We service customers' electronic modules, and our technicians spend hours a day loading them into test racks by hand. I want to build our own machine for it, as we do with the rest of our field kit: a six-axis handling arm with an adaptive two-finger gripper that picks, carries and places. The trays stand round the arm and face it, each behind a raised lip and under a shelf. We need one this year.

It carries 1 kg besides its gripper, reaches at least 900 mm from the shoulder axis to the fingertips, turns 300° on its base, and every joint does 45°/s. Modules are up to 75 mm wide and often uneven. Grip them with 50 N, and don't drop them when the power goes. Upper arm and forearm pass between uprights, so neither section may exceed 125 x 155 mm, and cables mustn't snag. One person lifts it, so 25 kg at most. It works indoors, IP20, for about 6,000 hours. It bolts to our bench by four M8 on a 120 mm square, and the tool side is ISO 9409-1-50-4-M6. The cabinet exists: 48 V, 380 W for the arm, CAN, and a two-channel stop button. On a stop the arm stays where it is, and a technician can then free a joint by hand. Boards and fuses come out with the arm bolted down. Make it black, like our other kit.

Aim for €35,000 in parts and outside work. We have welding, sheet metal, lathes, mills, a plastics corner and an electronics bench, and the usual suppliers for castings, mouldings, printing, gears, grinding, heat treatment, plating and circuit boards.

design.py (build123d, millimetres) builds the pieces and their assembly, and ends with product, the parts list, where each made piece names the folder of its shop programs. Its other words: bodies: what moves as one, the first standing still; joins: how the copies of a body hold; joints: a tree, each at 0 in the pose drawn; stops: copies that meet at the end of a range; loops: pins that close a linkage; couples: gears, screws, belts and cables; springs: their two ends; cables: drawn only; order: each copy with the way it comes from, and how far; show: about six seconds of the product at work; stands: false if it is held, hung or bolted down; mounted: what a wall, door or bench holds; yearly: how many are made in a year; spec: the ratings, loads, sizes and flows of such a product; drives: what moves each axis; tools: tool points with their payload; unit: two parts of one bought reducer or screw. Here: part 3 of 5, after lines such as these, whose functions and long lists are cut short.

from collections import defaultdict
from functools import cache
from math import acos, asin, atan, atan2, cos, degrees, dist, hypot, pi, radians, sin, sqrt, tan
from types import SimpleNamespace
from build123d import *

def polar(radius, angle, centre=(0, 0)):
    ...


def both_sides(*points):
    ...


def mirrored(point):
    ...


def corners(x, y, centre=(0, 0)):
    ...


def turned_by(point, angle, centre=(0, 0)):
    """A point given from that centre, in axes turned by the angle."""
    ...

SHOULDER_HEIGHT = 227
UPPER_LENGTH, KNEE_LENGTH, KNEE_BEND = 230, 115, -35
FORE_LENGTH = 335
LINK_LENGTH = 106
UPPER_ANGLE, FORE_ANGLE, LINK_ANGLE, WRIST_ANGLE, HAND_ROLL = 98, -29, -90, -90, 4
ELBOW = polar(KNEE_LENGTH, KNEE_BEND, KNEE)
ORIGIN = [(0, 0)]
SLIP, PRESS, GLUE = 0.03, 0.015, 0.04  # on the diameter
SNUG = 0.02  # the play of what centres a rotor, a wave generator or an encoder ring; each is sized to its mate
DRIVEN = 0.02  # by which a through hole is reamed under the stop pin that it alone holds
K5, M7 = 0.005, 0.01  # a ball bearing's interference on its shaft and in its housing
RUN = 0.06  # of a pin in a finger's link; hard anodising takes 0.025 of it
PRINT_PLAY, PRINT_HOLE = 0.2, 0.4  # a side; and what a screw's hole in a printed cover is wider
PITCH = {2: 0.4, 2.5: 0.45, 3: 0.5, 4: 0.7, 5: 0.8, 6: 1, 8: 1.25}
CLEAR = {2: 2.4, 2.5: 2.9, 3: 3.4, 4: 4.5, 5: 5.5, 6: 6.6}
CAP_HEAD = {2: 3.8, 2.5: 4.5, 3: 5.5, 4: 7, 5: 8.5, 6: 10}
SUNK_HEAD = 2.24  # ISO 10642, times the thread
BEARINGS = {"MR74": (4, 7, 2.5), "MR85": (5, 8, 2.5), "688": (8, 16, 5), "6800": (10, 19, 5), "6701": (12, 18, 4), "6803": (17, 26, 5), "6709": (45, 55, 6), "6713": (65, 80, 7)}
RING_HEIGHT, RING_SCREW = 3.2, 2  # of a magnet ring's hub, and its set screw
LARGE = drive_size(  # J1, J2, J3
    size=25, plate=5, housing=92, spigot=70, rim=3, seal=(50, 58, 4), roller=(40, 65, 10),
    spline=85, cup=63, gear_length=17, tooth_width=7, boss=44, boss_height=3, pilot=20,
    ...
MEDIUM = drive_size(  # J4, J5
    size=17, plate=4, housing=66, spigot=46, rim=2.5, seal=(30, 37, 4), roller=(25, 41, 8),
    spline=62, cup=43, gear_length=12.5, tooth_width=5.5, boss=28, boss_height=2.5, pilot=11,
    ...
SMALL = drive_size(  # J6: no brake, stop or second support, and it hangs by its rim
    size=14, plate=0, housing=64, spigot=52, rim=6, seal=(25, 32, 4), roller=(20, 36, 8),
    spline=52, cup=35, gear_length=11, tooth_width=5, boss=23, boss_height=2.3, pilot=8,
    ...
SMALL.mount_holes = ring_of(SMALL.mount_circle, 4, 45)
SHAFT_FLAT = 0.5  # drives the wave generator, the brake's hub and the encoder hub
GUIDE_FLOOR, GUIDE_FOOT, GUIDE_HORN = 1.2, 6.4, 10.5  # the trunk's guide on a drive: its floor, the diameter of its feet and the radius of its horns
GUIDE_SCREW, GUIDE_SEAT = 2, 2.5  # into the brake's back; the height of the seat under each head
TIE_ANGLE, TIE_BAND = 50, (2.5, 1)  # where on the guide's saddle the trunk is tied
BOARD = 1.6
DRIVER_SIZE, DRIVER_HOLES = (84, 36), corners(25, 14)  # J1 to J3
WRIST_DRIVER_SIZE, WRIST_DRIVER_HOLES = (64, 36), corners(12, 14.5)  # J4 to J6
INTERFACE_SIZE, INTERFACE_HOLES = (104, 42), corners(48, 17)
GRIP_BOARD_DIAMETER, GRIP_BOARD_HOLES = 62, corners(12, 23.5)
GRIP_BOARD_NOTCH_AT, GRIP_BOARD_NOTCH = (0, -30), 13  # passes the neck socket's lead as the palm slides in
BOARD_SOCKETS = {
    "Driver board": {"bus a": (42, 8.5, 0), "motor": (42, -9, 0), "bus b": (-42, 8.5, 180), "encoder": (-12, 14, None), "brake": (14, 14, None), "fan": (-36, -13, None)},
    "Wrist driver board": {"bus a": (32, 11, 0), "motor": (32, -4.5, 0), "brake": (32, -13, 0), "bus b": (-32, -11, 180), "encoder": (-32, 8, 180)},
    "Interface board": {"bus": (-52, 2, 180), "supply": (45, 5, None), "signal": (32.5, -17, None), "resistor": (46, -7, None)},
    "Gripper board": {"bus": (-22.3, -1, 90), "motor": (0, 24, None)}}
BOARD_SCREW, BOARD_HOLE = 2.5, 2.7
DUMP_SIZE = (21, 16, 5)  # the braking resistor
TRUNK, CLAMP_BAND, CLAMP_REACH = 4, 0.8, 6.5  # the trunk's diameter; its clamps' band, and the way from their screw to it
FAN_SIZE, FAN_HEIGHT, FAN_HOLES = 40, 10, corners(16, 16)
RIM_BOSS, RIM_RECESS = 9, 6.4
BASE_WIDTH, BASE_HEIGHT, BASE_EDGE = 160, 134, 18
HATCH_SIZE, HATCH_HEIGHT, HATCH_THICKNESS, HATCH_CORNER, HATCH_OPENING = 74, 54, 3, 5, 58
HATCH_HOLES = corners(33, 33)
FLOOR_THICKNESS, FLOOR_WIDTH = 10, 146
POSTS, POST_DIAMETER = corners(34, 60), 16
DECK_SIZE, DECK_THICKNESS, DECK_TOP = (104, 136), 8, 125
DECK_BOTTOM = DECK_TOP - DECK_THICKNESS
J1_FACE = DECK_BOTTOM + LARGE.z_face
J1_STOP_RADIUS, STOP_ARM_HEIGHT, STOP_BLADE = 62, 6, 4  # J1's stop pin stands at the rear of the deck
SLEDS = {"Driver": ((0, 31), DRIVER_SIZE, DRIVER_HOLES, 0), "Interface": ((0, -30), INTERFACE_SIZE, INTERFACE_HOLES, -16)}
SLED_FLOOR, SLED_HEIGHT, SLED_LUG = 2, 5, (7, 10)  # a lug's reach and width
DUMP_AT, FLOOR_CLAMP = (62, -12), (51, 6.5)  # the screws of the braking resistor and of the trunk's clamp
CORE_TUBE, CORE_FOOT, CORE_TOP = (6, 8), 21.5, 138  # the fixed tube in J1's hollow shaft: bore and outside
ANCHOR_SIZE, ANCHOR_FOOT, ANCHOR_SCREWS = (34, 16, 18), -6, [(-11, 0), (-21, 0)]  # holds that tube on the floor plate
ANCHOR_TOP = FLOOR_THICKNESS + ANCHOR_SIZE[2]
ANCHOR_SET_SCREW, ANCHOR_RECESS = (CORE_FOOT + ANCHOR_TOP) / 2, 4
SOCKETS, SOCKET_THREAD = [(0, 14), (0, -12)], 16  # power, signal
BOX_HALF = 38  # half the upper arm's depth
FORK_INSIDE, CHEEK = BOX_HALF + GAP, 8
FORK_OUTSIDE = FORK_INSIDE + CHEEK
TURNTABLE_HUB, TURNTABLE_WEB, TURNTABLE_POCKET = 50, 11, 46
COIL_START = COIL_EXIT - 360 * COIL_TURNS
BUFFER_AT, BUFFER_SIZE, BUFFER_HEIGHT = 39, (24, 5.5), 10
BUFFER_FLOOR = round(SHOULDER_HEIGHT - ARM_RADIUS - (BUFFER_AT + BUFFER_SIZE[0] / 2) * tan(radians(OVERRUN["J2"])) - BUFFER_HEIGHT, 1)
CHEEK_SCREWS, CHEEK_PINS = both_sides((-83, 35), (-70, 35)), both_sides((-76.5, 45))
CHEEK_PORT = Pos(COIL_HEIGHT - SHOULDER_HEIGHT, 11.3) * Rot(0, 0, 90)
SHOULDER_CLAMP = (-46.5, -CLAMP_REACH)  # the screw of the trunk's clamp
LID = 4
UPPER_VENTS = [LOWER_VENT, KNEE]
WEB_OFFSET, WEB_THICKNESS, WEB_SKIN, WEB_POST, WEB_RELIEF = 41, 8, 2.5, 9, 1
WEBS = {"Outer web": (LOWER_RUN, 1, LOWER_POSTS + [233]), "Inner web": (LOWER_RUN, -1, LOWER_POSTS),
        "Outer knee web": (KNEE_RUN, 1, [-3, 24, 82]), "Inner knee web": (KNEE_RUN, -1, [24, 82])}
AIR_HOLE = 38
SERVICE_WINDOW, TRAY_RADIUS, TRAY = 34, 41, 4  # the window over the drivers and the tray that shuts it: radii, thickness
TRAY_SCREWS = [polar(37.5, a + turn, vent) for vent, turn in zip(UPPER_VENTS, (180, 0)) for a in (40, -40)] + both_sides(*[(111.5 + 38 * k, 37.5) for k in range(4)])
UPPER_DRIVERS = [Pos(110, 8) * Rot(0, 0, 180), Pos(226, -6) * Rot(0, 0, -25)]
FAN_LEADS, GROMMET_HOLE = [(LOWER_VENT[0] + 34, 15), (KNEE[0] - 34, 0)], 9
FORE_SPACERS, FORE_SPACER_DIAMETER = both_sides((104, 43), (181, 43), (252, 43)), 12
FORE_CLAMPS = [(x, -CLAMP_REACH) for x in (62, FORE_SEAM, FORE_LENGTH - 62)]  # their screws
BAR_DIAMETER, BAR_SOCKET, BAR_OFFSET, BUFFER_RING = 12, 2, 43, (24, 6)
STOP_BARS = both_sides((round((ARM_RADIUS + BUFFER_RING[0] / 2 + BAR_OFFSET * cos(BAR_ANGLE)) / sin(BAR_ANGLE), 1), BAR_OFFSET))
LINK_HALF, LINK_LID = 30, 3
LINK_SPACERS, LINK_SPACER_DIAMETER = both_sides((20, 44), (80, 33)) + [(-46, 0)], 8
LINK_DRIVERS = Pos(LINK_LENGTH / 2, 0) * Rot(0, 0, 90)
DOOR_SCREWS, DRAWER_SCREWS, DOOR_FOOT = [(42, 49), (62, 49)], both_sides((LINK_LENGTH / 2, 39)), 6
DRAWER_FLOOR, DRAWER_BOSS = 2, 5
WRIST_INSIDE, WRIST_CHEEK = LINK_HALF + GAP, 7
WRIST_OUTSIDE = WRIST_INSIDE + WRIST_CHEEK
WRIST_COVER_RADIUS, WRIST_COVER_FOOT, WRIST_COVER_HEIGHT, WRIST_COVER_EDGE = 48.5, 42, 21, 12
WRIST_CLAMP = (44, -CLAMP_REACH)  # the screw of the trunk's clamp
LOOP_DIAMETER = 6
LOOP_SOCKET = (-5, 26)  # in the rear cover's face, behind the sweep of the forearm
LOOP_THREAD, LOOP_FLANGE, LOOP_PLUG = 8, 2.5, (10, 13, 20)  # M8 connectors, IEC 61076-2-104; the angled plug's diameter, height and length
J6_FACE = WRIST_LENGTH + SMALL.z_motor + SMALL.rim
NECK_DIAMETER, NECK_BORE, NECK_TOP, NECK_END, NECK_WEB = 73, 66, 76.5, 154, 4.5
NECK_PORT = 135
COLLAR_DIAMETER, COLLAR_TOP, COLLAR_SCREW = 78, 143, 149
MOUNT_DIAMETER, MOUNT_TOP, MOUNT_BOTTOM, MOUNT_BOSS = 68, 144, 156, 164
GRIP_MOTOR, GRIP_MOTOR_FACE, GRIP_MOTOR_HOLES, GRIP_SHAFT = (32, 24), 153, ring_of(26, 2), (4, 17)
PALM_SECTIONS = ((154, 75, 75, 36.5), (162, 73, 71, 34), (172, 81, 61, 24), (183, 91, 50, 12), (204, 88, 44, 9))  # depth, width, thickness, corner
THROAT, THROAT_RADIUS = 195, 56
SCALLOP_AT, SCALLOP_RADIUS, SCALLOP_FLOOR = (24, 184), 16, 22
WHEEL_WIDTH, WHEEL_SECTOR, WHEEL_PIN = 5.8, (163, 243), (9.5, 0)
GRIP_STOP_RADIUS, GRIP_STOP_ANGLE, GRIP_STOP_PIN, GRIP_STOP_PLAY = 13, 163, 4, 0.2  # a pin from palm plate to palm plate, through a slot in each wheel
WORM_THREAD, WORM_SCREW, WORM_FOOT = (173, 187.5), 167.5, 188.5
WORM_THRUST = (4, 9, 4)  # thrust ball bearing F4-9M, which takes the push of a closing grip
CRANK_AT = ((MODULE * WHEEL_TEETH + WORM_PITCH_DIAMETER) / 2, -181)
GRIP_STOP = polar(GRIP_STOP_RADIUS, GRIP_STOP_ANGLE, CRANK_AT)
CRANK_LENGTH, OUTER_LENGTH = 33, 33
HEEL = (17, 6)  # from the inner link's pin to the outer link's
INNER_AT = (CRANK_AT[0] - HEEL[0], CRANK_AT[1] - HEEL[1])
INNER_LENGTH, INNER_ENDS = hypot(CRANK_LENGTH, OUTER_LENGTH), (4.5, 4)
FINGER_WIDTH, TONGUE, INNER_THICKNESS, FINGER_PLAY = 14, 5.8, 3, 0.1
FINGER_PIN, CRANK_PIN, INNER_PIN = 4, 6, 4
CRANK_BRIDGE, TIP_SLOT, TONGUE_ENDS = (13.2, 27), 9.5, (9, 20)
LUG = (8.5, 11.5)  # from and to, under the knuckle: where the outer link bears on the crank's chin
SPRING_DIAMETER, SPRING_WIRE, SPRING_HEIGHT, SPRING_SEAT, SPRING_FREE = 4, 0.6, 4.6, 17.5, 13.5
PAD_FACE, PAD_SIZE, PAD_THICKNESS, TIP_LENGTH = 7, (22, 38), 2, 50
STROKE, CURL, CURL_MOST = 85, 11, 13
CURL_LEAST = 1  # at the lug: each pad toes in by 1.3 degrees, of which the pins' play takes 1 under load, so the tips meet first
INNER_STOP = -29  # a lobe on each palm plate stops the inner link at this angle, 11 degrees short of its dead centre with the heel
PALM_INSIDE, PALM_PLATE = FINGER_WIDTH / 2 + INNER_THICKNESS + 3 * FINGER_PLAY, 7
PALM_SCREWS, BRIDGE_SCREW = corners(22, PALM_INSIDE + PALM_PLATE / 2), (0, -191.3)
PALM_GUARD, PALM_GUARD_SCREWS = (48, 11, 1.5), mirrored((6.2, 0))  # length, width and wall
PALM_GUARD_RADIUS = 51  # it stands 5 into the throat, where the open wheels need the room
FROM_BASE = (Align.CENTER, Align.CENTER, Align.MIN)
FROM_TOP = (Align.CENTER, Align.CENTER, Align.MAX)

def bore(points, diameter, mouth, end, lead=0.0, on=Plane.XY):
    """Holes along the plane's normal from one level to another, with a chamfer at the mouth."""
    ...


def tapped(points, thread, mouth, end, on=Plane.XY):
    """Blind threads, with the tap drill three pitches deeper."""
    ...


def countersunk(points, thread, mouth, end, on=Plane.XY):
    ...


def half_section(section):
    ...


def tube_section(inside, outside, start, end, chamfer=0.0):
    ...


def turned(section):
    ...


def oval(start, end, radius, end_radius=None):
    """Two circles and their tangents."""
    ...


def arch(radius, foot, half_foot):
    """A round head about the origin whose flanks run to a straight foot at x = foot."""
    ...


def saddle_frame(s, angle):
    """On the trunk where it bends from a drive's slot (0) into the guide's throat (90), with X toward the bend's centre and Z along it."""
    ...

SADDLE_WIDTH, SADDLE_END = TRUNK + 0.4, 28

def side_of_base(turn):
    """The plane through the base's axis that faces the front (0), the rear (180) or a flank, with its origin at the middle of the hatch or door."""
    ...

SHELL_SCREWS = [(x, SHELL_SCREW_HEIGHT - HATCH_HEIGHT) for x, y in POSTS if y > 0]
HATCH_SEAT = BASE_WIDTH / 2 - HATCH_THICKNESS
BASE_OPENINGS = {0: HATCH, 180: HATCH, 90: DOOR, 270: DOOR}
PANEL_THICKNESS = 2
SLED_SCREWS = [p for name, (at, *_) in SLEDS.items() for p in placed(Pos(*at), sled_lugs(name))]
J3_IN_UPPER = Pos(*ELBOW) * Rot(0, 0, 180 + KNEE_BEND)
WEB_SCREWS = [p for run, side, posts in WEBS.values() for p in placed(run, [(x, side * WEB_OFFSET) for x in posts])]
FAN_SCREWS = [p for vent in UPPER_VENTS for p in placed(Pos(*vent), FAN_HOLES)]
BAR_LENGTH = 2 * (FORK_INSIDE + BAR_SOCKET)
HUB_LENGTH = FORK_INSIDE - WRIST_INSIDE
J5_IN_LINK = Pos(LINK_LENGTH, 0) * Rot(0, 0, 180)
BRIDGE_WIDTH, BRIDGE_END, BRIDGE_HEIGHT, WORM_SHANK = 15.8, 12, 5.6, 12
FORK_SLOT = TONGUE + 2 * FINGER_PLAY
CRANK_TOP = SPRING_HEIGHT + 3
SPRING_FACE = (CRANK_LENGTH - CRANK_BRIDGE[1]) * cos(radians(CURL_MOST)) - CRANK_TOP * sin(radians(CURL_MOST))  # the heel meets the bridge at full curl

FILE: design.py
def make_crank():
    """Forked at both ends; the bridge between holds the finger's spring, and its chin is the finger's stop."""
    half, (near, far), chin = FINGER_WIDTH / 2, CRANK_BRIDGE, -LUG[1] - 0.5
    with BuildPart() as part:
        with BuildSketch() as outline:
            with Locations(((CRANK_LENGTH - 1) / 2, (CRANK_TOP - 5) / 2)):
                RectangleRounded(CRANK_LENGTH + 11, CRANK_TOP + 5, 5)
            Polygon((near + 2, -5), (far - 3, chin), (far, chin), (far, -5), align=None)
            fillet([v for v in outline.vertices() if abs(v.Y + 5) < 0.01 and near < v.X < far + 1], 2.6)
        extrude(amount=half, both=True)
        with Locations((near - 15, 0), (far + 15, 0)):
            Box(30, 30, FORK_SLOT, mode=Mode.SUBTRACT)
        bore(ORIGIN, CRANK_PIN, -half, half)
        bore([WHEEL_PIN], 3 + RUN, -half, half)  # the dowel is tight in the wheel, and slips through the anodised fork
        bore([(CRANK_LENGTH, 0)], FINGER_PIN, -half, half)
        bore([(SPRING_HEIGHT, 0)], SPRING_DIAMETER + 0.2, far, SPRING_SEAT, on=Plane.YZ)
    return part.part


def make_outer_link():
    """It hangs along -Y from the crank's pin; its heel meets the spring, and its lug the crank's chin."""
    upper, lower = (turned_by((CRANK_BRIDGE[1] - CRANK_LENGTH, -y), -CURL_LEAST) for y in LUG)
    end = -OUTER_LENGTH
    with BuildPart() as part:
        with BuildSketch():
            with BuildLine():
                FilletPolyline((-4, end), (-4, -17), lower, radius=6)
                Line(lower, upper)
                FilletPolyline(upper, (-5, -2), (-SPRING_FACE, 0.5), (-SPRING_FACE, CRANK_TOP + 2.5), radius=3)
                FilletPolyline((-SPRING_FACE, CRANK_TOP + 2.5), (0.5, CRANK_TOP + 2.5), (4.5, 1), (4, end), radius=3)
                ThreePointArc((4, end), (0, end - 4), (-4, end))
            make_face()
        extrude(amount=FINGER_WIDTH / 2, both=True)
        for y in (15 - TONGUE_ENDS[0], -15 - TONGUE_ENDS[1]):
            with Locations((0, y, TONGUE / 2 + 5), (0, y, -TONGUE / 2 - 5)):
                Box(30, 30, 10, mode=Mode.SUBTRACT)
        bore([(0, 0), (0, end)], FINGER_PIN, -TONGUE / 2, TONGUE / 2)
    return part.part


def make_inner_link():
    with BuildPart() as part:
        extrude(oval((0, 0), (INNER_LENGTH, 0), *INNER_ENDS), amount=INNER_THICKNESS, dir=(0, 0, 1))
        bore(ORIGIN, INNER_PIN, 0, INNER_THICKNESS)
        bore([(INNER_LENGTH, 0)], FINGER_PIN, 0, INNER_THICKNESS)
    return part.part


HEEL_ANGLE = degrees(atan2(HEEL[1], HEEL[0]))
PAD_TOP = PAD_SIZE[1] - TIP_LENGTH
BLADE_FACE = PAD_THICKNESS - PAD_FACE


def make_fingertip():
    """From the inner link's pin: the blade along -Y, and the forked heel toward the outer link."""
    half, eye = FINGER_WIDTH / 2, 4.3
    upper, lower = polar(eye, HEEL_ANGLE + 90, HEEL), polar(eye, HEEL_ANGLE - 90, HEEL)
    with BuildPart() as part:
        with BuildSketch():
            with BuildLine():
                FilletPolyline(upper, (BLADE_FACE, 3), (BLADE_FACE, -12), radius=4)
                Polyline((BLADE_FACE, -12), (BLADE_FACE, -TIP_LENGTH), (BLADE_FACE + 2, -TIP_LENGTH))
                FilletPolyline((BLADE_FACE + 2, -TIP_LENGTH), (1.5, -37), (5.5, -31), (5.5, -2.6), lower, radius=3.5)
                ThreePointArc(lower, polar(eye, HEEL_ANGLE, HEEL), upper)
            make_face()
        extrude(amount=half, both=True)
        with Locations((BLADE_FACE + 1, PAD_TOP - PAD_SIZE[1] / 2)):
            Box(2, PAD_SIZE[1], PAD_SIZE[0])  # the plate under the pad
        with Locations(Pos(*HEEL) * Rot(0, 0, HEEL_ANGLE) * Pos(10 - TIP_SLOT, 0)):
            Box(20, 30, FORK_SLOT, mode=Mode.SUBTRACT)
        bore([(0, 0), HEEL], FINGER_PIN, -half, half)
    return part.part


def make_pad():
    with BuildPart() as part:
        with BuildSketch():
            RectangleRounded(*PAD_SIZE, 1)
        extrude(amount=PAD_THICKNESS)
    return part.part


CLIP_GROOVE, CLIP_THICKNESS, PIN_HEAD = 3.2, 0.6, (6.5, 1.2)  # DIN 6799 3.2


def finger_pin_section(grip, shank=FINGER_PIN - RUN):
    groove, end = -grip - FINGER_PLAY, -grip - FINGER_PLAY - CLIP_THICKNESS - 0.05
    return [(0, PIN_HEAD[1]), (PIN_HEAD[0], PIN_HEAD[1], 0.4), (PIN_HEAD[0], 0), (shank, 0), (shank, groove), (CLIP_GROOVE, groove), (CLIP_GROOVE, end), (shank, end), (shank, end - 1.1, 0.3), (0, end - 1.1)]


def make_finger_pin(grip):
    with BuildPart() as part:
        revolve(half_section(finger_pin_section(grip)), Axis.Z)
    return part.part


def crank_pin_section():
    middle, end, journal, seat = FINGER_WIDTH / 2 + FINGER_PLAY, PALM_INSIDE + PALM_PLATE + 2.5, CRANK_PIN - RUN, 5 - SLIP
    return [(0, -end), (seat, -end, 0.3), (seat, -middle), (journal, -middle), (journal, middle), (seat, middle), (seat, end, 0.3), (0, end)]


def make_crank_pin():
    """Its shoulders stand between the palm plates, and its ends locate the palm's covers."""
    with BuildPart() as part:
        revolve(half_section(crank_pin_section()), Axis.Z)
    return part.part


def inner_pin_section():
    journal, seat, length = INNER_PIN - RUN, 3.03, INNER_THICKNESS + 3 * FINGER_PLAY
    return [(0, -PIN_HEAD[1]), (PIN_HEAD[0], -PIN_HEAD[1], 0.4), (PIN_HEAD[0], 0), (journal, 0), (journal, length), (seat, length), (seat, length + PALM_PLATE - 1, 0.3), (0, length + PALM_PLATE - 1)]


def make_inner_pin():
    with BuildPart() as part:
        revolve(half_section(inner_pin_section()), Axis.Z)
    return part.part


def palm_outline(grow=0.0):
    side = [(28 + grow, -MOUNT_BOTTOM), (28 + grow, -169), (CRANK_AT[0] + 7 + grow, -176 + grow), (CRANK_AT[0] + 7 + grow, -187 - grow), (12, -THROAT - grow)]
    with BuildSketch() as sketch:
        with BuildLine():
            FilletPolyline(*side, *[(-x, y) for x, y in side[::-1]], radius=6)
            Line(*mirrored(side[0]))
        make_face()
    return sketch.sketch


def make_palm_plate():
    """z = 0 is its inner face. Two bosses guide the cranks, and the flat of each is an inner link's stop, so that no finger folds over its dead centre."""
    boss = PALM_INSIDE - FINGER_WIDTH / 2 - FINGER_PLAY
    along, across = turned_by(HEEL, -INNER_STOP)  # the crank's axis, from the stopped link
    taper = asin((INNER_ENDS[0] - INNER_ENDS[1]) / INNER_LENGTH)
    flat = along * sin(taper) + across * cos(taper) - INNER_ENDS[0]
    lobe = Pos(*CRANK_AT) * Rot(0, 0, INNER_STOP - 90 - degrees(taper)) * arch(5, flat, 2.5)
    with BuildPart() as part:
        extrude(palm_outline(), amount=PALM_PLATE, dir=(0, 0, 1))
        with BuildSketch():
            add(lobe)
            mirror(about=Plane.YZ)
            add(palm_outline(), mode=Mode.INTERSECT)
        extrude(amount=boss, dir=(0, 0, -1))
        bore(mirrored(CRANK_AT), 5, -boss, PALM_PLATE)
        bore(mirrored(INNER_AT), 3, 0, PALM_PLATE)
        bore(mirrored(GRIP_STOP), GRIP_STOP_PIN - DRIVEN, 0, PALM_PLATE)
        countersunk([BRIDGE_SCREW], 2.5, PALM_PLATE, 0)
        tapped([(x, PALM_PLATE / 2) for x, y in PALM_SCREWS if y > 0], 3, MOUNT_BOTTOM, MOUNT_BOTTOM + 9, on=Plane.XZ)
    return part.part


def make_worm_bridge():
    """Holds the worm's thrust bearing between the palm plates, and guides its tip; its ends taper to let the inner links pass."""
    tip, seat, width = WORM_THRUST
    with BuildPart() as part:
        with BuildSketch():
            half = [(BRIDGE_END / 2, -PALM_INSIDE), (BRIDGE_WIDTH / 2, -3), (BRIDGE_WIDTH / 2, 3), (BRIDGE_END / 2, PALM_INSIDE)]
            Polygon(*half, *[(-x, -y) for x, y in half], align=None)
        extrude(amount=BRIDGE_HEIGHT)
        bore(ORIGIN, seat - M7, 0, width, 0.3)
        bore(ORIGIN, tip + 0.1, 0, BRIDGE_HEIGHT)
        bore(PALM_GUARD_SCREWS, 2, 0, BRIDGE_HEIGHT)
        for side in (1, -1):
            bore([(0, -BRIDGE_SCREW[1] - WORM_FOOT)], 2.5, side * PALM_INSIDE, 0, on=Plane.XZ)
    return part.part


GUARD_SEAT = WORM_FOOT + BRIDGE_HEIGHT


def make_palm_guard():
    """Work seats on it, backed by the worm bridge; its wings cover the wheels' teeth."""
    (length, width, wall), centre = PALM_GUARD, (0, THROAT + THROAT_RADIUS)
    with BuildPart() as part:
        with BuildSketch(Plane.XZ):
            with Locations(centre):
                Circle(PALM_GUARD_RADIUS + wall)
            with Locations((0, GUARD_SEAT)):
                Rectangle(BRIDGE_WIDTH + 2, 8, align=(Align.CENTER, Align.MIN))
                Rectangle(length, 20, align=(Align.CENTER, Align.MIN), mode=Mode.INTERSECT)
            with Locations(centre):
                Circle(PALM_GUARD_RADIUS, mode=Mode.SUBTRACT)
        extrude(amount=width / 2, both=True)
        bore(ORIGIN, WORM_THRUST[0] + 1, GUARD_SEAT, GUARD_SEAT + 0.5)  # clears the worm's tip
        bore(PALM_GUARD_SCREWS, CLEAR[2], GUARD_SEAT, GUARD_SEAT + 10)
        bore(PALM_GUARD_SCREWS, CAP_HEAD[2] + PRINT_HOLE, GUARD_SEAT + 2, GUARD_SEAT + 10)
    return part.part


def make_palm_cover():
    """The front half of the sculpted palm, with the collar."""
    front = Plane(origin=(0, 0, 0), x_dir=(1, 0, 0), z_dir=(0, 1, 0))  # as the palm plates are drawn
    plates = PALM_INSIDE + PALM_PLATE + 0.3
    with BuildPart() as part:
        for depth, width, thickness, corner in PALM_SECTIONS:
            with BuildSketch(Plane.XY.offset(depth)):
                RectangleRounded(width, thickness, corner)
        loft()
        revolve(half_section([(0, COLLAR_TOP), (COLLAR_DIAMETER, COLLAR_TOP, 0.8), (COLLAR_DIAMETER, NECK_END + 1.5, 0.8), (0, NECK_END + 1.5)]), Axis.Z)
        split(bisect_by=front.offset(PRINT_PLAY), keep=Keep.TOP)
        bore([(0, -THROAT - THROAT_RADIUS)], 2 * THROAT_RADIUS, 0, COLLAR_DIAMETER, on=front)
        for side in (1, -1):
            scallop = oval((side * SCALLOP_AT[0], -SCALLOP_AT[1]), (side * (SCALLOP_AT[0] + 14), -SCALLOP_AT[1] - 22), SCALLOP_RADIUS)
            extrude(front.offset(SCALLOP_FLOOR) * scallop, amount=20, dir=(0, 1, 0), mode=Mode.SUBTRACT)
        bore(ORIGIN, NECK_DIAMETER + PRINT_PLAY, COLLAR_TOP, NECK_END + PRINT_PLAY)
        bore(ORIGIN, MOUNT_DIAMETER + 0.6, NECK_END, MOUNT_BOTTOM + 0.3)
        extrude(front * palm_outline(0.4), amount=plates, dir=(0, 1, 0), mode=Mode.SUBTRACT)
        with Locations((0, 0, THROAT)):
            Box(26, 2 * plates, 10, mode=Mode.SUBTRACT)  # the palm plates show in the throat
        with Locations((0, 0, 169.5)):
            Box(120, 2 * (PALM_INSIDE + 1), 50, align=FROM_BASE, mode=Mode.SUBTRACT)  # the fingers' slot
        with BuildSketch(front):
            Polygon(*mirrored((32, -160.5)), *mirrored((37.5, -170))[::-1], align=None)
        extrude(amount=WHEEL_WIDTH / 2 + 1, both=True, mode=Mode.SUBTRACT)  # room for the wheels
        bore(mirrored(CRANK_AT), 5 + PRINT_PLAY, 0, PALM_INSIDE + PALM_PLATE + 2.8, on=front)
        bore([(0, -COLLAR_SCREW)], CLEAR[3], COLLAR_DIAMETER / 2, 0, on=front)
        bore([(0, -COLLAR_SCREW)], RIM_RECESS, COLLAR_DIAMETER / 2, COLLAR_DIAMETER / 2 - 0.8, on=front)
    return part.part


def spring_length(curl):
    """From its seat in the crank to where the outer link's heel first touches it."""
    tilt = radians(curl)
    return CRANK_LENGTH - SPRING_SEAT - SPRING_FACE / cos(tilt) - (SPRING_HEIGHT + SPRING_DIAMETER / 2) * tan(tilt)


def make_finger_spring(curl):
    with BuildPart() as part:
        revolve(half_section(tube_section(SPRING_DIAMETER - 2 * SPRING_WIRE, SPRING_DIAMETER, 0, spring_length(curl))), Axis.Z)
    return part.part


# ================================================================ boards
MICRO_FIT_8, MICRO_FIT_3 = (3, 4.64, [2.35, -2.35]), (3, 4.64, [0])  # pegs: diameter, behind the mouth, across
NANO_FIT_8, NANO_FIT_3 = (1.7, 3.25, [3.75, -3.75]), (1.7, 3.25, [2.5, -2.5])


def bare_board(piece, size, holes, pegs):
    """pegs: those of each socket that has any."""
    with BuildPart() as part:
        with BuildSketch():
            RectangleRounded(*size, 2)
        extrude(amount=BOARD)
        bore(holes, BOARD_HOLE, 0, BOARD)
        for name, (diameter, behind, across) in pegs.items():
            x, y, angle = BOARD_SOCKETS[piece][name]
            bore([turned_by((-behind, side), angle, (x, y)) for side in across], diameter, 0, BOARD)
    return part.part


def make_driver_board():
    return bare_board("Driver board", DRIVER_SIZE, DRIVER_HOLES, {"bus a": MICRO_FIT_8, "bus b": MICRO_FIT_8, "motor": MICRO_FIT_3})


def make_wrist_driver_board():
    return bare_board("Wrist driver board", WRIST_DRIVER_SIZE, WRIST_DRIVER_HOLES, {"bus a": NANO_FIT_8, "bus b": NANO_FIT_8, "motor": NANO_FIT_3})


def make_interface_board():
    return bare_board("Interface board", INTERFACE_SIZE, INTERFACE_HOLES, {"bus": MICRO_FIT_8})


def make_gripper_board():
    with BuildPart() as part:
        Cylinder(GRIP_BOARD_DIAMETER / 2, BOARD, align=FROM_BASE)
        bore(GRIP_BOARD_HOLES, BOARD_HOLE, 0, BOARD)
        bore([GRIP_BOARD_NOTCH_AT], GRIP_BOARD_NOTCH, 0, BOARD)
    return part.part


# ================================================================ standard parts
def screw(standard, d, length):
    """ISO 4762 cap, ISO 7380 button, ISO 10642 countersunk or ISO 4026 set screw."""
    head, top, key = {
        "ISO4762": ([(d, 0), (CAP_HEAD[d], 0), (CAP_HEAD[d], d, d / 10), (0, d)], d, 0.8 * d),
        "ISO7380": ([(d, 0), (1.9 * d, 0), (1.9 * d, 0.08 * d), (1.72 * d, 0.22 * d), (1.3 * d, 0.42 * d), (0.8 * d, 0.55 * d), (0, 0.55 * d)], 0.55 * d, 0.63 * d),
        "ISO10642": ([(d, -0.62 * d), (SUNK_HEAD * d, 0), (0, 0)], 0, 0.63 * d),
        "ISO4026": ([(d, 0), (0, 0)], 0, 0.5 * d)}[standard]
    with BuildPart() as part:
        revolve(half_section([(0, -length), (d, -length, d / 10), *head]), Axis.Z)
        with BuildSketch(Plane.XY.offset(top)):
            RegularPolygon(key / 2, 6, major_radius=False)
        extrude(amount=-0.45 * d, mode=Mode.SUBTRACT)
    return part.part


def dowel(d, length):
    return turned([(0, 0), (d, 0, d / 10), (d, length, d / 10), (0, length)])


def insert(d):
    return turned(tube_section(d, d + 1, -4, 0))


def thrust_washer(on_shaft):
    """The shaft's washer with its balls, or the housing's washer."""
    inside, outside, width = WORM_THRUST
    return turned(tube_section(inside, outside - 0.2, 0, width - 1.3) if on_shaft else tube_section(inside + 0.2, outside, width - 1.2, width, 0.2))


def bearing_ring(name, outer):
    inside, outside, width = BEARINGS[name]
    race, ball = inside + 0.32 * (outside - inside) + (0.4 if outer else 0), 0.2 * (outside - inside)
    track = [(race, width / 2 + ball / 2), (race + ball + 0.3, width / 2), (race, width / 2 - ball / 2)]
    return turned([(outside, 0, 0.2), (outside, width, 0.2), (race, width), *track, (race, 0)] if outer else [(inside, 0), (inside, width), (race, width), *track, (race, 0)])


STANDOFF_THREAD, STACK_STANDOFF, GRIP_STANDOFF = 4.5, 25, 18


def stud_of(length):
    """The stud of the spacer between two boards passes the lower one."""
    return 6 if length == STACK_STANDOFF else 4


def standoff(length):
    """M2.5 hexagon spacer, male and female."""
    with BuildPart() as part:
        with BuildSketch():
            RegularPolygon(2.25, 6, major_radius=False)
        extrude(amount=length)
        Cylinder(BOARD_SCREW / 2, stud_of(length), align=FROM_TOP)
        bore(ORIGIN, BOARD_SCREW, length, length - STANDOFF_THREAD)
    return part.part


def e_clip():
    with BuildPart() as part:
        with BuildSketch():
            Circle(3.5)
            Circle(CLIP_GROOVE / 2, mode=Mode.SUBTRACT)
            with Locations((2, 0)):
                Rectangle(4, 2.7, mode=Mode.SUBTRACT)
        extrude(amount=CLIP_THICKNESS)
    return part.part


def fan():
    with BuildPart() as part:
        with BuildSketch():
            RectangleRounded(FAN_SIZE, FAN_SIZE, 3)
            Circle(AIR_HOLE / 2, mode=Mode.SUBTRACT)
            Circle(10)
            with PolarLocations(14.5, 7):
                Rectangle(11, 1.2, rotation=25)
        extrude(amount=FAN_HEIGHT)
        bore(FAN_HOLES, CLEAR[3], 0, FAN_HEIGHT)
    return part.part


def socket():
    """A round panel socket; its thread passes the panel toward -Z."""
    return turned([(0, -13), (12, -13), (12, -10), (SOCKET_THREAD, -10), (SOCKET_THREAD, 0), (20, 0), (20, 2.5), (16, 2.5), (16, 11, 0.5), (12, 11), (12, 3), (0, 3)])


def socket_nut(thread, across, height):
    with BuildPart() as part:
        with BuildSketch():
            RegularPolygon(across / 2, 6, major_radius=False)
            Circle(thread / 2, mode=Mode.SUBTRACT)
        extrude(amount=height)
    return part.part


def loop_socket(length):
    """An M8 socket with leads; its thread of that length goes toward -Z."""
    with BuildPart() as part:
        with BuildSketch():
            RegularPolygon(5, 6, major_radius=False)
        extrude(amount=LOOP_FLANGE)
        revolve(half_section([(0, -length), (LOOP_THREAD, -length), (LOOP_THREAD, LOOP_FLANGE + 6, 0.4), (0, LOOP_FLANGE + 6)]), Axis.Z)
    return part.part


def loop_plug():
    """Moulded on the cable, which leaves along X; its ring screws on the socket."""
    diameter, height, length = LOOP_PLUG
    with BuildPart() as part:
        revolve(half_section([(0, 0), (diameter, 0, 0.3), (diameter, 7, 0.3), (diameter - 1, 7), (diameter - 1, height + 4.5, 1), (0, height + 4.5)]), Axis.Z)
        with Locations(Pos(0, 0, height) * Rot(0, 90, 0)):
            Cone(4.2, LOOP_DIAMETER / 2 + 0.5, length, align=FROM_BASE)
        bore(ORIGIN, LOOP_THREAD, 0, 6.5)
    return part.part


def grommet():
    d = GROMMET_HOLE
    return turned([(d - 3, -1.5), (d + 3, -1.5, 0.6), (d + 3, 0), (d, 0), (d, TRAY), (d + 3, TRAY), (d + 3, TRAY + 1.5, 0.6), (d - 3, TRAY + 1.5)])


def cable_tie():
    """Round the trunk, which lies along Z, and a guide's saddle."""
    (width, thick), foot, half = TIE_BAND, TRUNK / 2 + GUIDE_FLOOR + 0.08, SADDLE_WIDTH / 2 + 0.15
    with BuildPart() as part:
        with BuildSketch():
            add(arch(TRUNK / 2 + thick, foot + thick, half + thick))
            with Locations((1, half + 0.5)):
                Rectangle(3.6, 3.2, align=(Align.CENTER, Align.MIN))
            add(arch(TRUNK / 2, foot, half), mode=Mode.SUBTRACT)
        extrude(amount=width / 2, both=True)
    return part.part


def clamp_spacer(length):
    return turned(tube_section(3.2, 8, 0, length))


def cable_clamp():
    """A P-clip, with its screw at the origin; the cable lies along X."""
    outside = TRUNK / 2 + CLAMP_BAND
    with BuildPart() as part:
        with BuildSketch(Plane.YZ):
            with Locations((CLAMP_REACH, outside)):
                Circle(outside)
            with Locations((-4, 0)):
                Rectangle(CLAMP_REACH + 4, 2 * CLAMP_BAND, align=(Align.MIN, Align.MIN))
            with Locations((CLAMP_REACH, outside)):
                Circle(TRUNK / 2, mode=Mode.SUBTRACT)
        extrude(amount=4, both=True)
        bore(ORIGIN, CLEAR[3], 0, 2 * CLAMP_BAND)
    return part.part


def braking_resistor():
    """TO-247, with its screw at the origin and its leads toward +X."""
    length, width, thickness = DUMP_SIZE
    with BuildPart() as part:
        with Locations((length / 2 - 5, 0)):
            Box(length, width, thickness, align=FROM_BASE)
        bore(ORIGIN, CLEAR[3], 0, thickness)
    return part.part


def grip_motor():
    diameter, length = GRIP_MOTOR
    with BuildPart() as part:
        revolve(half_section([(0, -length), (diameter, -length, 0.5), (diameter, 0, 0.3), (12 - SLIP, 0), (12 - SLIP, 2), (GRIP_SHAFT[0] + 0.1, 2), (GRIP_SHAFT[0] + 0.1, -6), (0, -6)]), Axis.Z)
        bore(GRIP_MOTOR_HOLES, 2.5, 0, -6)
    return part.part


def grip_motor_shaft():
    diameter, length = GRIP_SHAFT
    with BuildPart() as part:
        revolve(half_section([(0, -5.9), (diameter - 0.01, -5.9), (diameter - 0.01, length, 0.3), (0, length)]), Axis.Z)
        with Locations((0, diameter - 0.5, length)):
            Box(diameter, diameter, 8, align=FROM_TOP, mode=Mode.SUBTRACT)  # the flat for the set screw
    return part.part


# ================================================================ where the links stand
def link_frame(at, angle):
    return Plane.XZ.location * Pos(*at) * Rot(0, 0, angle)


OVER = Rot(180, 0, 0)  # turns a piece over, for the far side
SHOULDER_AT = (0, SHOULDER_HEIGHT)
ELBOW_AT = turned_by(ELBOW, UPPER_ANGLE, SHOULDER_AT)
LINK_AT = polar(FORE_LENGTH, FORE_ANGLE, ELBOW_AT)
WRIST_AT = polar(LINK_LENGTH, LINK_ANGLE, LINK_AT)
BASE, SHOULDER, UPPER = Pos(), link_frame(SHOULDER_AT, 90), link_frame(SHOULDER_AT, UPPER_ANGLE)
FORE, LINK, WRIST = link_frame(ELBOW_AT, FORE_ANGLE), link_frame(LINK_AT, LINK_ANGLE), link_frame(WRIST_AT, WRIST_ANGLE)
HAND = WRIST * Rot(0, 0, 90) * Rot(0, HAND_ROLL, 0)
NECK = HAND * Rot(90, 0, 0)
FINGERS = {"right": HAND, "left": HAND * Rot(0, 180, 0)}
LOOP_ENDS = {"wrist": WRIST * OVER * Pos(*LOOP_SOCKET, WRIST_OUTSIDE + WRIST_COVER_HEIGHT) * Rot(0, 0, 45),  # the sockets; each plug's cable leaves along X
             "hand": FINGERS["left"] * Pos(0, -NECK_PORT, NECK_DIAMETER / 2) * Rot(0, 0, 90)}
# The trunk's clamps: the body, the place of the screw on its plate, and the spacer that lifts it to the plane of the next guide
CLAMPS = {"floor": ("base", Pos(*FLOOR_CLAMP, FLOOR_THICKNESS) * Rot(0, 0, 180), 0), "J2": ("shoulder", SHOULDER * Pos(*SHOULDER_CLAMP, FORK_OUTSIDE), 8),
          **{name: ("forearm", FORE * Pos(*at, FORK_OUTSIDE), lift) for name, at, lift in zip(("J3", "seam", "J4"), FORE_CLAMPS, (8, 4, 4))},
          "J5": ("wrist", WRIST * Pos(*WRIST_CLAMP, WRIST_OUTSIDE), 12)}
DUMP, SPOOL = Pos(*DUMP_AT, FLOOR_THICKNESS) * Rot(0, 0, -90), Rot(0, 0, COIL_START)
POSE = {"J1": 0, "J2": UPPER_ANGLE - 90, "J3": FORE_ANGLE - UPPER_ANGLE - KNEE_BEND, "J4": LINK_ANGLE - FORE_ANGLE, "J5": WRIST_ANGLE - LINK_ANGLE, "J6": HAND_ROLL}


def up_the_wrist(depth):
    return WRIST * Plane(origin=(depth, 0, 0), x_dir=(0, -1, 0), z_dir=(-1, 0, 0)).location


def joint(s, housing, housing_place, output, output_place):
    return SimpleNamespace(s=s, housing=housing, place=housing_place, output=output, output_place=output_place)


DRIVES = {
    "J1": joint(LARGE, "base", Pos(0, 0, J1_FACE) * OVER, "shoulder", Pos(0, 0, J1_FACE) * OVER),
    "J2": joint(LARGE, "upper arm", UPPER * Pos(0, 0, -FORK_INSIDE), "shoulder", SHOULDER * Pos(0, 0, -FORK_INSIDE)),
    "J3": joint(LARGE, "upper arm", UPPER * J3_IN_UPPER * Pos(0, 0, -FORK_INSIDE), "forearm", FORE * Pos(0, 0, -FORK_INSIDE)),
    "J4": joint(MEDIUM, "wrist link", LINK * Pos(0, 0, -WRIST_INSIDE), "forearm", FORE * Pos(FORE_LENGTH, 0, -WRIST_INSIDE)),
    "J5": joint(MEDIUM, "wrist link", LINK * J5_IN_LINK * Pos(0, 0, -WRIST_INSIDE), "wrist", WRIST * Pos(0, 0, -WRIST_INSIDE)),
    "J6": joint(SMALL, "wrist", up_the_wrist(J6_FACE), "hand", NECK * Pos(0, 0, J6_FACE) * OVER),
}
CHAIN = ["base", "shoulder", "upper arm", "forearm", "wrist link", "wrist", "hand"]


def finger_pose(curl, grip=0):
    """The pins at the crank's end, the heel and the fingertip, and the angles of inner link and fingertip."""
    knuckle = polar(CRANK_LENGTH, -grip, CRANK_AT)
    heel = polar(OUTER_LENGTH, curl - grip - 90, knuckle)
    span = dist(INNER_AT, heel)
    inner = degrees(atan2(heel[1] - INNER_AT[1], heel[0] - INNER_AT[0]) - acos((INNER_LENGTH ** 2 + span ** 2 - hypot(*HEEL) ** 2) / (2 * INNER_LENGTH * span)))
    tip = polar(INNER_LENGTH, inner, INNER_AT)
    return SimpleNamespace(curl=curl, knuckle=knuckle, heel=heel, tip=tip, inner=inner, lean=degrees(atan2(heel[1] - tip[1], heel[0] - tip[0])) - HEEL_ANGLE)


def grip_for(opening):
    """The cranks' angle, to a tenth of a degree, at which the pads' tips are still that far apart."""
    poses = {tenths / 10: finger_pose(CURL_LEAST, tenths / 10) for tenths in range(-150, 600)}
    return max(grip for grip, pose in poses.items() if turned_by((-PAD_FACE, -TIP_LENGTH), pose.lean, pose.tip)[0] >= opening / 2)


FINGER_POSE = {"right": finger_pose(CURL), "left": finger_pose(CURL_LEAST)}
GRIP_OPEN, GRIP_SHUT = grip_for(STROKE), grip_for(0)


# ================================================================ copies, and the order in which they go together
PLACES, BODIES, JOINS, STANDARD = defaultdict(list), defaultdict(list, base=[]), [], {}
# All screws in metal go in with medium thread locker, which also seals the through threads of the output flanges.
SCREW_KINDS = {"Cap": "ISO4762", "Rim": "ISO4762", "Button": "ISO7380", "Neck": "ISO7380", "Countersunk": "ISO10642", "Set": "ISO4026"}


def spot(frame, *xyz):
    return [round(v, 3) for v in (frame * Pos(*xyz)).position]


def heading(frame, *xyz):
    return [round(v, 6) for v in ((frame * Pos(*xyz)).position - frame.position).normalized()]


def put(steps, piece, body, places, way=(0, 0, 1), travel=40, join=None):
    """Copies of a piece; they come from that way, in the axes of the first. join: (copy, how)."""
    places = places if isinstance(places, list) else [places]
    names = [f"{piece}-{len(PLACES[piece]) + k + 1}" for k in range(len(places))]
    PLACES[piece] += places
    BODIES[body] += names
    steps.append({"put": names, "from": heading(places[0], *way), "travel": travel})
    JOINS.extend([name, *join] for name in names if join)
    return names[0]


def put_unit(steps, fixed, moving, place, way=(0, 0, 1), travel=40):
    """The two parts of a bought unit, each as (piece, body, join), in one step."""
    names = [put(steps, piece, body, place, way, travel, join) for piece, body, join in (fixed, moving)]
    steps[-2]["put"] += steps.pop()["put"]
    return names


def put_bearing(steps, name, place, outer, inner, way=(0, 0, 1), travel=40):
    """outer, inner: the body and the join of each ring."""
    return put_unit(steps, (f"Bearing {name} outer ring", *outer), (f"Bearing {name} inner ring", *inner), place, way, travel)


def put_group(steps, name, group, frame, way=(0, 0, 1), travel=100):
    steps += [{"group": name, "steps": group}, {"put": ["@" + name], "from": heading(frame, *way), "travel": travel}]


def pattern(frame, points, z, side=1):
    return [frame * Pos(x, y, z) * (Pos() if side > 0 else OVER) for x, y in points]


def screws(steps, kind, d, length, body, frame, points, z, side=1):
    """Screws whose heads bear at the level z of that frame, and look to that side."""
    piece = f"{kind} screw M{d}x{length}"
    STANDARD[piece] = {"bought": f"{SCREW_KINDS[kind]} M{d}x{length}", "finish": "stainless steel" if kind in ("Rim", "Button") else "blackened steel"}
    return put(steps, piece, body, pattern(frame, points, z, side), travel=length + 6)


def dowels(steps, d, length, body, frame, points, z, into, side=1, hard=False):
    """Dowels m6, driven into H7 holes down to the level z; the hardened ones get a drop of retaining compound too. As a press fit"""
    piece = f"{'Hardened dowel' if hard else 'Dowel'} {d}x{length}"
    STANDARD[piece] = {"bought": f"hardened dowel pin ISO 8734 {d} m6 x {length}", "material": "bearing steel 100Cr6"} if hard else {"bought": f"ISO2338 {d}x{length}"}
    return put(steps, piece, body, pattern(frame, points, z, side), travel=length + 6, join=(into, "press"))


def set_screw(steps, d, length, body, frame, z, tip):
    """Along the frame's X at the level z, with its tip at that radius."""
    screws(steps, "Set", d, length, body, frame * Pos(0, 0, z) * Rot(0, 90, 0), ORIGIN, tip + length)

def standoffs(steps, length, body, places):
    thread = lambda male, start, end: {"male": male, "d": BOARD_SCREW, "pitch": PITCH[BOARD_SCREW], "from": [0, 0, start], "to": [0, 0, end]}
    STANDARD[f"Standoff M2.5x{length}"] = {"bought": f"hexagon spacer M2.5 x {length}, male and female", "material": "brass C360",
                                            "threads": [thread(True, 0, -stud_of(length)), thread(False, length, length - STANDOFF_THREAD)]}
    put(steps, f"Standoff M2.5x{length}", body, places, travel=12)


def inserts(steps, d, body, places, into):
    STANDARD[f"Insert M{d}"] = {"bought": f"INSERT M{d}x4"}
    put(steps, f"Insert M{d}", body, places, travel=10, join=(into, "press"))


def mount_board(steps, piece, body, frame, holes, length):
    """A board on four standoffs that stand on the frame's z = 0; returns its name and frame."""
    standoffs(steps, length, body, pattern(frame, holes, 0))
    put(steps, piece, body, frame * Pos(0, 0, length), travel=70)
    screws(steps, "Cap", BOARD_SCREW, 5, body, frame, holes, length + BOARD)
    return piece, frame * Pos(0, 0, length)


def build_drive(name, pin_length):
    """One drive, as it is built on the bench; returns its steps."""
    j = DRIVES[name]
    s, fixed, out, at, out_at, rotor = j.s, j.housing, j.output, j.place, j.output_place, f"{name} rotor"
    n, steps, flange, motor, spindle, cam, tail, hub, back = s.size, [], [], [], [], [], [], [], (0, 0, -1)
    j.gear_housing = put(steps, f"Gear housing {n}", fixed, at)
    roller = put_unit(steps, (f"Crossed roller {n} outer ring", fixed, None), (f"Crossed roller {n} inner ring", out, None), at)
    put(steps, f"Shaft seal {n}", fixed, at, back, join=(j.gear_housing, "press"))
    j.flange = put(flange, f"Output flange {n}", out, out_at, join=(roller[1], "press"))
    put(flange, f"Inner shim {n}", out, out_at)
    put_group(steps, f"{name} flange", flange, out_at, back, 40)
    dowels(steps, s.flange_pin, pin_length, out, out_at, s.flange_pin_at, 5, j.flange, -1)
    dowels(steps, s.flange_pin, s.cup_pin_length, out, out_at, s.cup_pin_at, s.z_cup_pin, j.flange, hard=True)
    put(steps, f"Outer shim {n}", fixed, at)
    put(steps, f"Clamp sleeve {n}", fixed, at)
    j.cup = put(steps, f"Flexspline {name}", out, out_at)
    screws(steps, "Cap", s.flange_screw, s.cup_screw_length, out, out_at, s.flange_holes, s.z_cup + s.boss_height)
    j.tube = put(steps, f"Return tube {n}", out, out_at, join=(j.flange, "glue"))
    # Housing and circular spline come as a marked pair: the spline was screwed down on its pilot, the dowel holes reamed through both, and both washed.
    dowels(steps, *s.spline_pin[1:], fixed, at, s.spline_pins, s.z_spline_pin, j.gear_housing)
    put(steps, f"Circular spline {name}", fixed, at, travel=80)
    shaft = put(spindle, f"Rotor shaft {n}", rotor, at)
    j.rotor = put(spindle, f"Rotor {n}", rotor, at, travel=60, join=(shaft, "glue"))
    put_bearing(spindle, s.bearing, at * Pos(0, 0, s.z_rear_bearing), (fixed, None), (rotor, (shaft, "press")))
    can = put(motor, f"Motor housing {n}", fixed, at)
    put_bearing(motor, s.bearing, at * Pos(0, 0, s.z_front_bearing), (fixed, (can, "glue")), (rotor, (shaft, "press")))  # retaining compound, against its shoulder
    j.stator = put(motor, f"Stator {n}", fixed, at, join=(can, "glue"))
    put_group(motor, f"{name} spindle", spindle, at, travel=50)  # a sleeve through the seal's bore backs the front bearing's inner ring
    put(motor, f"Rotor seal {n}", fixed, at, back, join=(can, "press"))
    j.wave = put(cam, f"Wave generator {name}", rotor, at, join=(shaft, "glue"))
    put(cam, f"Tube seal {n}", rotor, at, back, join=(j.wave, "press"))
    put_group(motor, f"{name} wave generator", cam, at, back, 40)
    put(motor, f"O-ring {n}", fixed, at * Pos(0, 0, s.z_motor + 0.4), back)
    put_group(steps, f"{name} motor", motor, at, travel=80)
    j.tail = put(tail, f"Tail {n}", fixed, at)
    put(tail, f"Wave spring {n}", fixed, at, back)
    put_group(steps, f"{name} tail", tail, at, travel=40)
    screws(steps, "Cap", s.tie_screw, s.tie_length, fixed, at, s.tie_holes, s.z_ties)
    if s.brake_length:
        put_unit(steps, (f"Brake {n} coil", fixed, None), (f"Brake {n} disc", rotor, None), at)
    holder = put(hub, f"Encoder hub {n}", rotor, at, join=None if s.brake_length else (shaft, "glue"))  # J6 has no brake to reach under it
    put_bearing(hub, s.tube_bearing, at * Pos(0, 0, s.z_tube_bearing), (rotor, (holder, "press")), (out, None))
    put(hub, f"Rotor encoder ring {n}", rotor, at, back, join=(holder, "glue"))
    put_group(steps, f"{name} encoder hub", hub, at, travel=40)
    if s.brake_length:
        set_screw(steps, RING_SCREW, s.ring_screw_length, rotor, at, s.z_hub_screw, (s.shaft_end - SNUG) / 2 - SHAFT_FLAT)
    put(steps, f"Encoder head {n}", fixed, at)
    screws(steps, "Cap", s.brake_screw, s.brake_screw_length, fixed, at, s.brake_holes, s.z_head)
    put(steps, f"Output encoder ring {n}", out, at)  # its screw faces the cable slot
    set_screw(steps, RING_SCREW, s.ring_screw_length, out, at, s.z_ring_screw, (s.tube[1] - SNUG) / 2)
    return steps


def mount_drive(steps, name, pin_length, stop_length, thickness):
    """A drive on its plate: from the inside, with screws and a pin from the outside. The pin clocks it, and on J4 and J5 it is the stop too."""
    j = DRIVES[name]
    s = j.s
    put_group(steps, name, build_drive(name, pin_length), j.place)
    dowels(steps, s.stop_pin, stop_length, j.housing, j.place, s.stop_at, s.z_face + s.stop_pin + 1.5, j.gear_housing, -1, hard=s is MEDIUM)
    screws(steps, "Countersunk", s.mount_screw, {8: 16, 5: 12, 4: 10}[thickness], j.housing, j.place, s.mount_holes, s.z_face - thickness, -1)


def bolt_output(steps, name, length, grip):
    j = DRIVES[name]
    screws(steps, "Cap", j.s.flange_screw, length, j.output, j.output_place, j.s.flange_holes, -grip, -1)


def put_idler(steps, name, plate, place):
    """Pressed into the plate; its inner ring is a greased slip fit on the drive's tail, and comes off with the plate."""
    j = DRIVES[name]
    put_bearing(steps, j.s.idler, place, (j.output, (plate, "press")), (j.housing, None), (0, 0, -1))


def clamp_trunk(steps, name):
    body, place, lift = CLAMPS[name]
    if lift:
        STANDARD[f"Clamp spacer {lift}"] = {"bought": f"round spacer 3.2 x 8 x {lift}", "material": "aluminium 6061-T6"}
        put(steps, f"Clamp spacer {lift}", body, place, travel=15)
    put(steps, "Cable clamp", body, place * Pos(0, 0, lift), travel=15)
    screws(steps, "Cap", 3, lift + 8 if lift else 6, body, place, ORIGIN, lift + 2 * CLAMP_BAND)


def guide_trunk(steps, name):
    """The guide on a pitch joint's drive with its tie, and the clamp on the fork."""
    j = DRIVES[name]
    guide = put(steps, f"Cable guide {j.s.size}", j.housing, j.place, travel=30)
    screws(steps, "Cap", GUIDE_SCREW, 12, j.housing, j.place, j.s.guide_holes, j.s.z_head + GUIDE_SEAT)
    tie = put(steps, "Cable tie", j.housing, j.place * saddle_frame(j.s, TIE_ANGLE), join=(guide, "tie"))
    steps[-1] = {"put": [tie], "in_place": "tied"}
    clamp_trunk(steps, name)


BOARDS = {}  # the piece, and the frame of its underside


def build_base(order):
    frame, deck, shell, panel = [], [], [], []
    put(frame, "Floor plate", "base", BASE)
    put(frame, "Post", "base", [Pos(x, y, FLOOR_THICKNESS) * Rot(0, 0, 0 if y < 0 else 180) for x, y in POSTS])
    screws(frame, "Countersunk", 6, 20, "base", BASE, POSTS, 0, -1)
    put_group(order, "base frame", frame, BASE)
    put(order, "Tube anchor", "base", BASE)
    screws(order, "Cap", 3, 20, "base", BASE, ANCHOR_SCREWS, ANCHOR_TOP - ANCHOR_RECESS)
    put(order, "Braking resistor", "base", DUMP)
    screws(order, "Cap", 3, 10, "base", BASE, [DUMP_AT], FLOOR_THICKNESS + DUMP_SIZE[2])
    clamp_trunk(order, "floor")
    for board, (name, (at, _, holes, _)) in zip(("J1", "interface"), SLEDS.items()):
        sled, top = [], Pos(*at, FLOOR_THICKNESS + SLED_HEIGHT)
        inserts(sled, BOARD_SCREW, "base", pattern(top, holes, 0), put(sled, f"{name} sled", "base", Pos(*at, FLOOR_THICKNESS)))
        put(sled, f"{name} board", "base", top)
        screws(sled, "Cap", BOARD_SCREW, 5, "base", top, holes, BOARD)
        put_group(order, f"{name.lower()} sled", sled, BASE, (-1, 0, 0), 150)
        BOARDS[board] = f"{name} board", top
    screws(order, "Cap", 3, 10, "base", BASE, SLED_SCREWS, FLOOR_THICKNESS + SLED_HEIGHT)
    plate = put(deck, "Deck", "base", Pos(0, 0, DECK_BOTTOM))
    dowels(deck, LARGE.stop_pin, 12, "base", BASE, [(0, J1_STOP_RADIUS)], DECK_BOTTOM + 0.5, plate, hard=True)
    mount_drive(deck, "J1", 16, 12, DECK_THICKNESS)
    put(deck, "Stop arm", "shoulder", Pos(0, 0, J1_FACE))
    put_group(order, "deck", deck, BASE)
    screws(order, "Countersunk", 6, 20, "base", BASE, POSTS, DECK_TOP)
    front, rear = side_of_base(0).location, side_of_base(180).location
    skin = put(shell, "Base shell", "base", BASE)
    for turn, (_, _, holes) in BASE_OPENINGS.items():
        inserts(shell, 2, "base", pattern(side_of_base(turn).location, holes, HATCH_SEAT), skin)
    put_group(order, "shell", shell, BASE, travel=150)
    for side in (front, rear):
        screws(order, "Countersunk", 2.5, 16, "base", side, SHELL_SCREWS, BASE_WIDTH / 2)
    put(panel, "Connector panel", "base", rear * Pos(0, 0, HATCH_SEAT))
    for piece, at in zip(("Power socket", "Signal socket"), SOCKETS):
        put(panel, piece, "base", rear * Pos(*at, HATCH_SEAT + PANEL_THICKNESS))
    put(panel, "Socket nut", "base", pattern(rear, SOCKETS, HATCH_SEAT, -1))
    put_group(order, "panel", panel, rear, travel=40)
    screws(order, "Cap", 2, 6, "base", rear, HATCH_HOLES, HATCH_SEAT + PANEL_THICKNESS)
    put(order, "Hatch", "base", front * Pos(0, 0, HATCH_SEAT))
    screws(order, "Cap", 2, 5, "base", front, HATCH_HOLES, HATCH_SEAT + HATCH_THICKNESS / 2)


def build_upper_arm():
    steps, fans, body, floor, lid, tray = [], [], "upper arm", LARGE.plate - BOX_HALF, BOX_HALF - LID, UPPER * Pos(0, 0, BOX_HALF)
    put(steps, "Upper arm rear plate", body, UPPER * Pos(0, 0, -BOX_HALF))
    for name, place in zip(("J2", "J3"), UPPER_DRIVERS):
        mount_drive(steps, name, 12, 10, LARGE.plate)
        BOARDS[name] = mount_board(steps, "Driver board", body, UPPER * place * Pos(0, 0, floor), DRIVER_HOLES, 40)
    for piece, (run, side, _) in WEBS.items():
        put(steps, piece, body, UPPER * run * Pos(0, side * (WEB_OFFSET + WEB_THICKNESS / 2), (floor + lid) / 2) * Rot(side * 90, 0, 0), (0, side, 0), 80)
    screws(steps, "Countersunk", 4, 12, body, UPPER, WEB_SCREWS, -BOX_HALF, -1)
    for piece in ("Upper arm wall", "Knee wall"):
        put(steps, piece, body, UPPER * Pos(0, 0, floor + PRINT_PLAY), travel=100)
    put(steps, "Upper arm front plate", body, UPPER * Pos(0, 0, lid))
    screws(steps, "Countersunk", 4, 12, body, UPPER, WEB_SCREWS, BOX_HALF)
    put(fans, "Fan tray", body, tray)
    put(fans, "Plate grommet", body, pattern(tray, FAN_LEADS, 0), travel=12)
    put(fans, "Fan", body, pattern(tray, UPPER_VENTS, TRAY))
    screws(fans, "Cap", 3, 14, body, tray, FAN_SCREWS, TRAY + FAN_HEIGHT)
    put_group(steps, "fan tray", fans, tray, travel=30)
    screws(steps, "Cap", 3, 8, body, tray, TRAY_SCREWS, TRAY)
    return steps


def build_shoulder(order):
    body, front, rear, cheek, spool = "shoulder", SHOULDER * Pos(0, 0, FORK_INSIDE), SHOULDER * OVER * Pos(0, 0, FORK_INSIDE), [], []
    table = put(order, "Turntable", body, BASE)
    bolt_output(order, "J1", 25, STOP_ARM_HEIGHT + TURNTABLE_WEB)
    put(spool, "Coil spool", "base", SPOOL, join=(put(spool, "Core tube", "base", BASE), "glue"))
    put_group(order, "spool", spool, BASE, travel=150)
    set_screw(order, 3, 4, "base", BASE, ANCHOR_SET_SCREW, CORE_TUBE[1] / 2)
    put(order, "Shoulder buffer", body, pattern(BASE, corners(BUFFER_AT, FORK_INSIDE - BUFFER_SIZE[1] / 2), BUFFER_FLOOR), travel=15, join=(table, "glue"))
    for side in (front, rear):
        dowels(order, 4, 12, body, side, CHEEK_PINS, -6, table)
    put(order, "Rear shoulder cheek", body, rear)
    screws(order, "Cap", 5, 20, body, rear, CHEEK_SCREWS, CHEEK)
    put_group(order, "upper arm", build_upper_arm(), UPPER, travel=120)
    bolt_output(order, "J2", 16, CHEEK)
    plate = put(cheek, "Front shoulder cheek", body, front)
    put_idler(cheek, "J2", plate, front)
    put(cheek, "Cable bush", body, front * CHEEK_PORT * Pos(0, 0, CHEEK - WRIST_CHEEK), travel=15, join=(plate, "glue"))
    put_group(order, "front shoulder cheek", cheek, front, travel=40)
    screws(order, "Cap", 5, 20, body, front, CHEEK_SCREWS, CHEEK)


def build_wrist_link():
    steps, body, floor = [], "wrist link", MEDIUM.plate - LINK_HALF
    put(steps, "Wrist link rear plate", body, LINK * Pos(0, 0, -LINK_HALF))
    mount_drive(steps, "J4", 20, 14, MEDIUM.plate)
    mount_drive(steps, "J5", 10, 14, MEDIUM.plate)
    put(steps, "Wrist link spacer", body, pattern(LINK, LINK_SPACERS, floor))
    screws(steps, "Countersunk", 3, 10, body, LINK, LINK_SPACERS, -LINK_HALF, -1)
    for piece in ("Wrist link wall", "Wrist link end wall"):
        put(steps, piece, body, LINK * Pos(0, 0, floor + PRINT_PLAY), travel=80)
    put(steps, "Wrist link front plate", body, LINK * Pos(0, 0, LINK_HALF - LINK_LID))
    screws(steps, "Countersunk", 3, 10, body, LINK, LINK_SPACERS, LINK_HALF)
    at, drawer = LINK * Pos(0, 0, floor), []
    slide, lower = put(drawer, "Board drawer", body, at), at * LINK_DRIVERS * Pos(0, 0, DRAWER_BOSS)
    inserts(drawer, 3, body, pattern(at, DRAWER_SCREWS, 0, -1), slide)
    inserts(drawer, BOARD_SCREW, body, pattern(lower, WRIST_DRIVER_HOLES, 0), slide)
    put(drawer, "Wrist driver board", body, lower)
    BOARDS["J5"] = "Wrist driver board", lower
    BOARDS["J4"] = mount_board(drawer, "Wrist driver board", body, lower * Pos(0, 0, BOARD), WRIST_DRIVER_HOLES, STACK_STANDOFF)
    put_group(steps, "board drawer", drawer, LINK, (0, 1, 0), 100)
    for piece, side in (("Wrist link door", -1), ("Drawer door", 1)):
        door = []
        inserts(door, 3, body, pattern(at, [(x, side * y) for x, y in DOOR_SCREWS], 0, -1), put(door, piece, body, at))
        put_group(steps, piece.lower(), door, LINK, (0, side, 0), 20)
    screws(steps, "Countersunk", 3, 8, body, LINK, both_sides(*DOOR_SCREWS) + DRAWER_SCREWS, -LINK_HALF, -1)
    put(steps, "Wrist hub", "forearm", DRIVES["J4"].output_place * OVER)
    put(steps, "Bearing spacer", body, DRIVES["J4"].place * Pos(0, 0, MEDIUM.z_idler))
    return steps


def build_forearm(order):
    body, front, rear, frame, lid = "forearm", FORE * Pos(0, 0, FORK_INSIDE), FORE * OVER * Pos(0, 0, FORK_INSIDE), [], []
    put(frame, "Rear forearm plate", body, rear)
    put(frame, "Forearm spacer", body, pattern(FORE, FORE_SPACERS, -FORK_INSIDE))
    for place in pattern(FORE, STOP_BARS, 0):
        buffers = []
        bar = put(buffers, "Stop bar", body, place * Pos(0, 0, -BAR_LENGTH / 2))
        for turn in (Pos(), OVER):
            put(buffers, "Elbow buffer", body, place * turn * Pos(0, 0, FORK_INSIDE - BUFFER_RING[1]), travel=15, join=(bar, "press"))
        put_group(frame, bar.lower(), buffers, FORE, travel=20)
    screws(frame, "Countersunk", 5, 16, body, rear, FORE_SPACERS + STOP_BARS, CHEEK)
    put(frame, "Forearm wall", body, FORE * Pos(0, 0, PRINT_PLAY - FORK_INSIDE), travel=90)
    put_group(order, "forearm frame", frame, rear, travel=110)
    bolt_output(order, "J3", 16, CHEEK)
    put_group(order, "wrist link", build_wrist_link(), LINK, travel=110)
    bolt_output(order, "J4", 22, CHEEK + HUB_LENGTH)
    plate = put(lid, "Front forearm plate", body, front)
    put_idler(lid, "J3", plate, front)
    put_idler(lid, "J4", plate, front * Pos(FORE_LENGTH, 0))
    put_group(order, "front forearm plate", lid, front, travel=40)
    screws(order, "Countersunk", 5, 16, body, front, FORE_SPACERS + STOP_BARS, CHEEK)
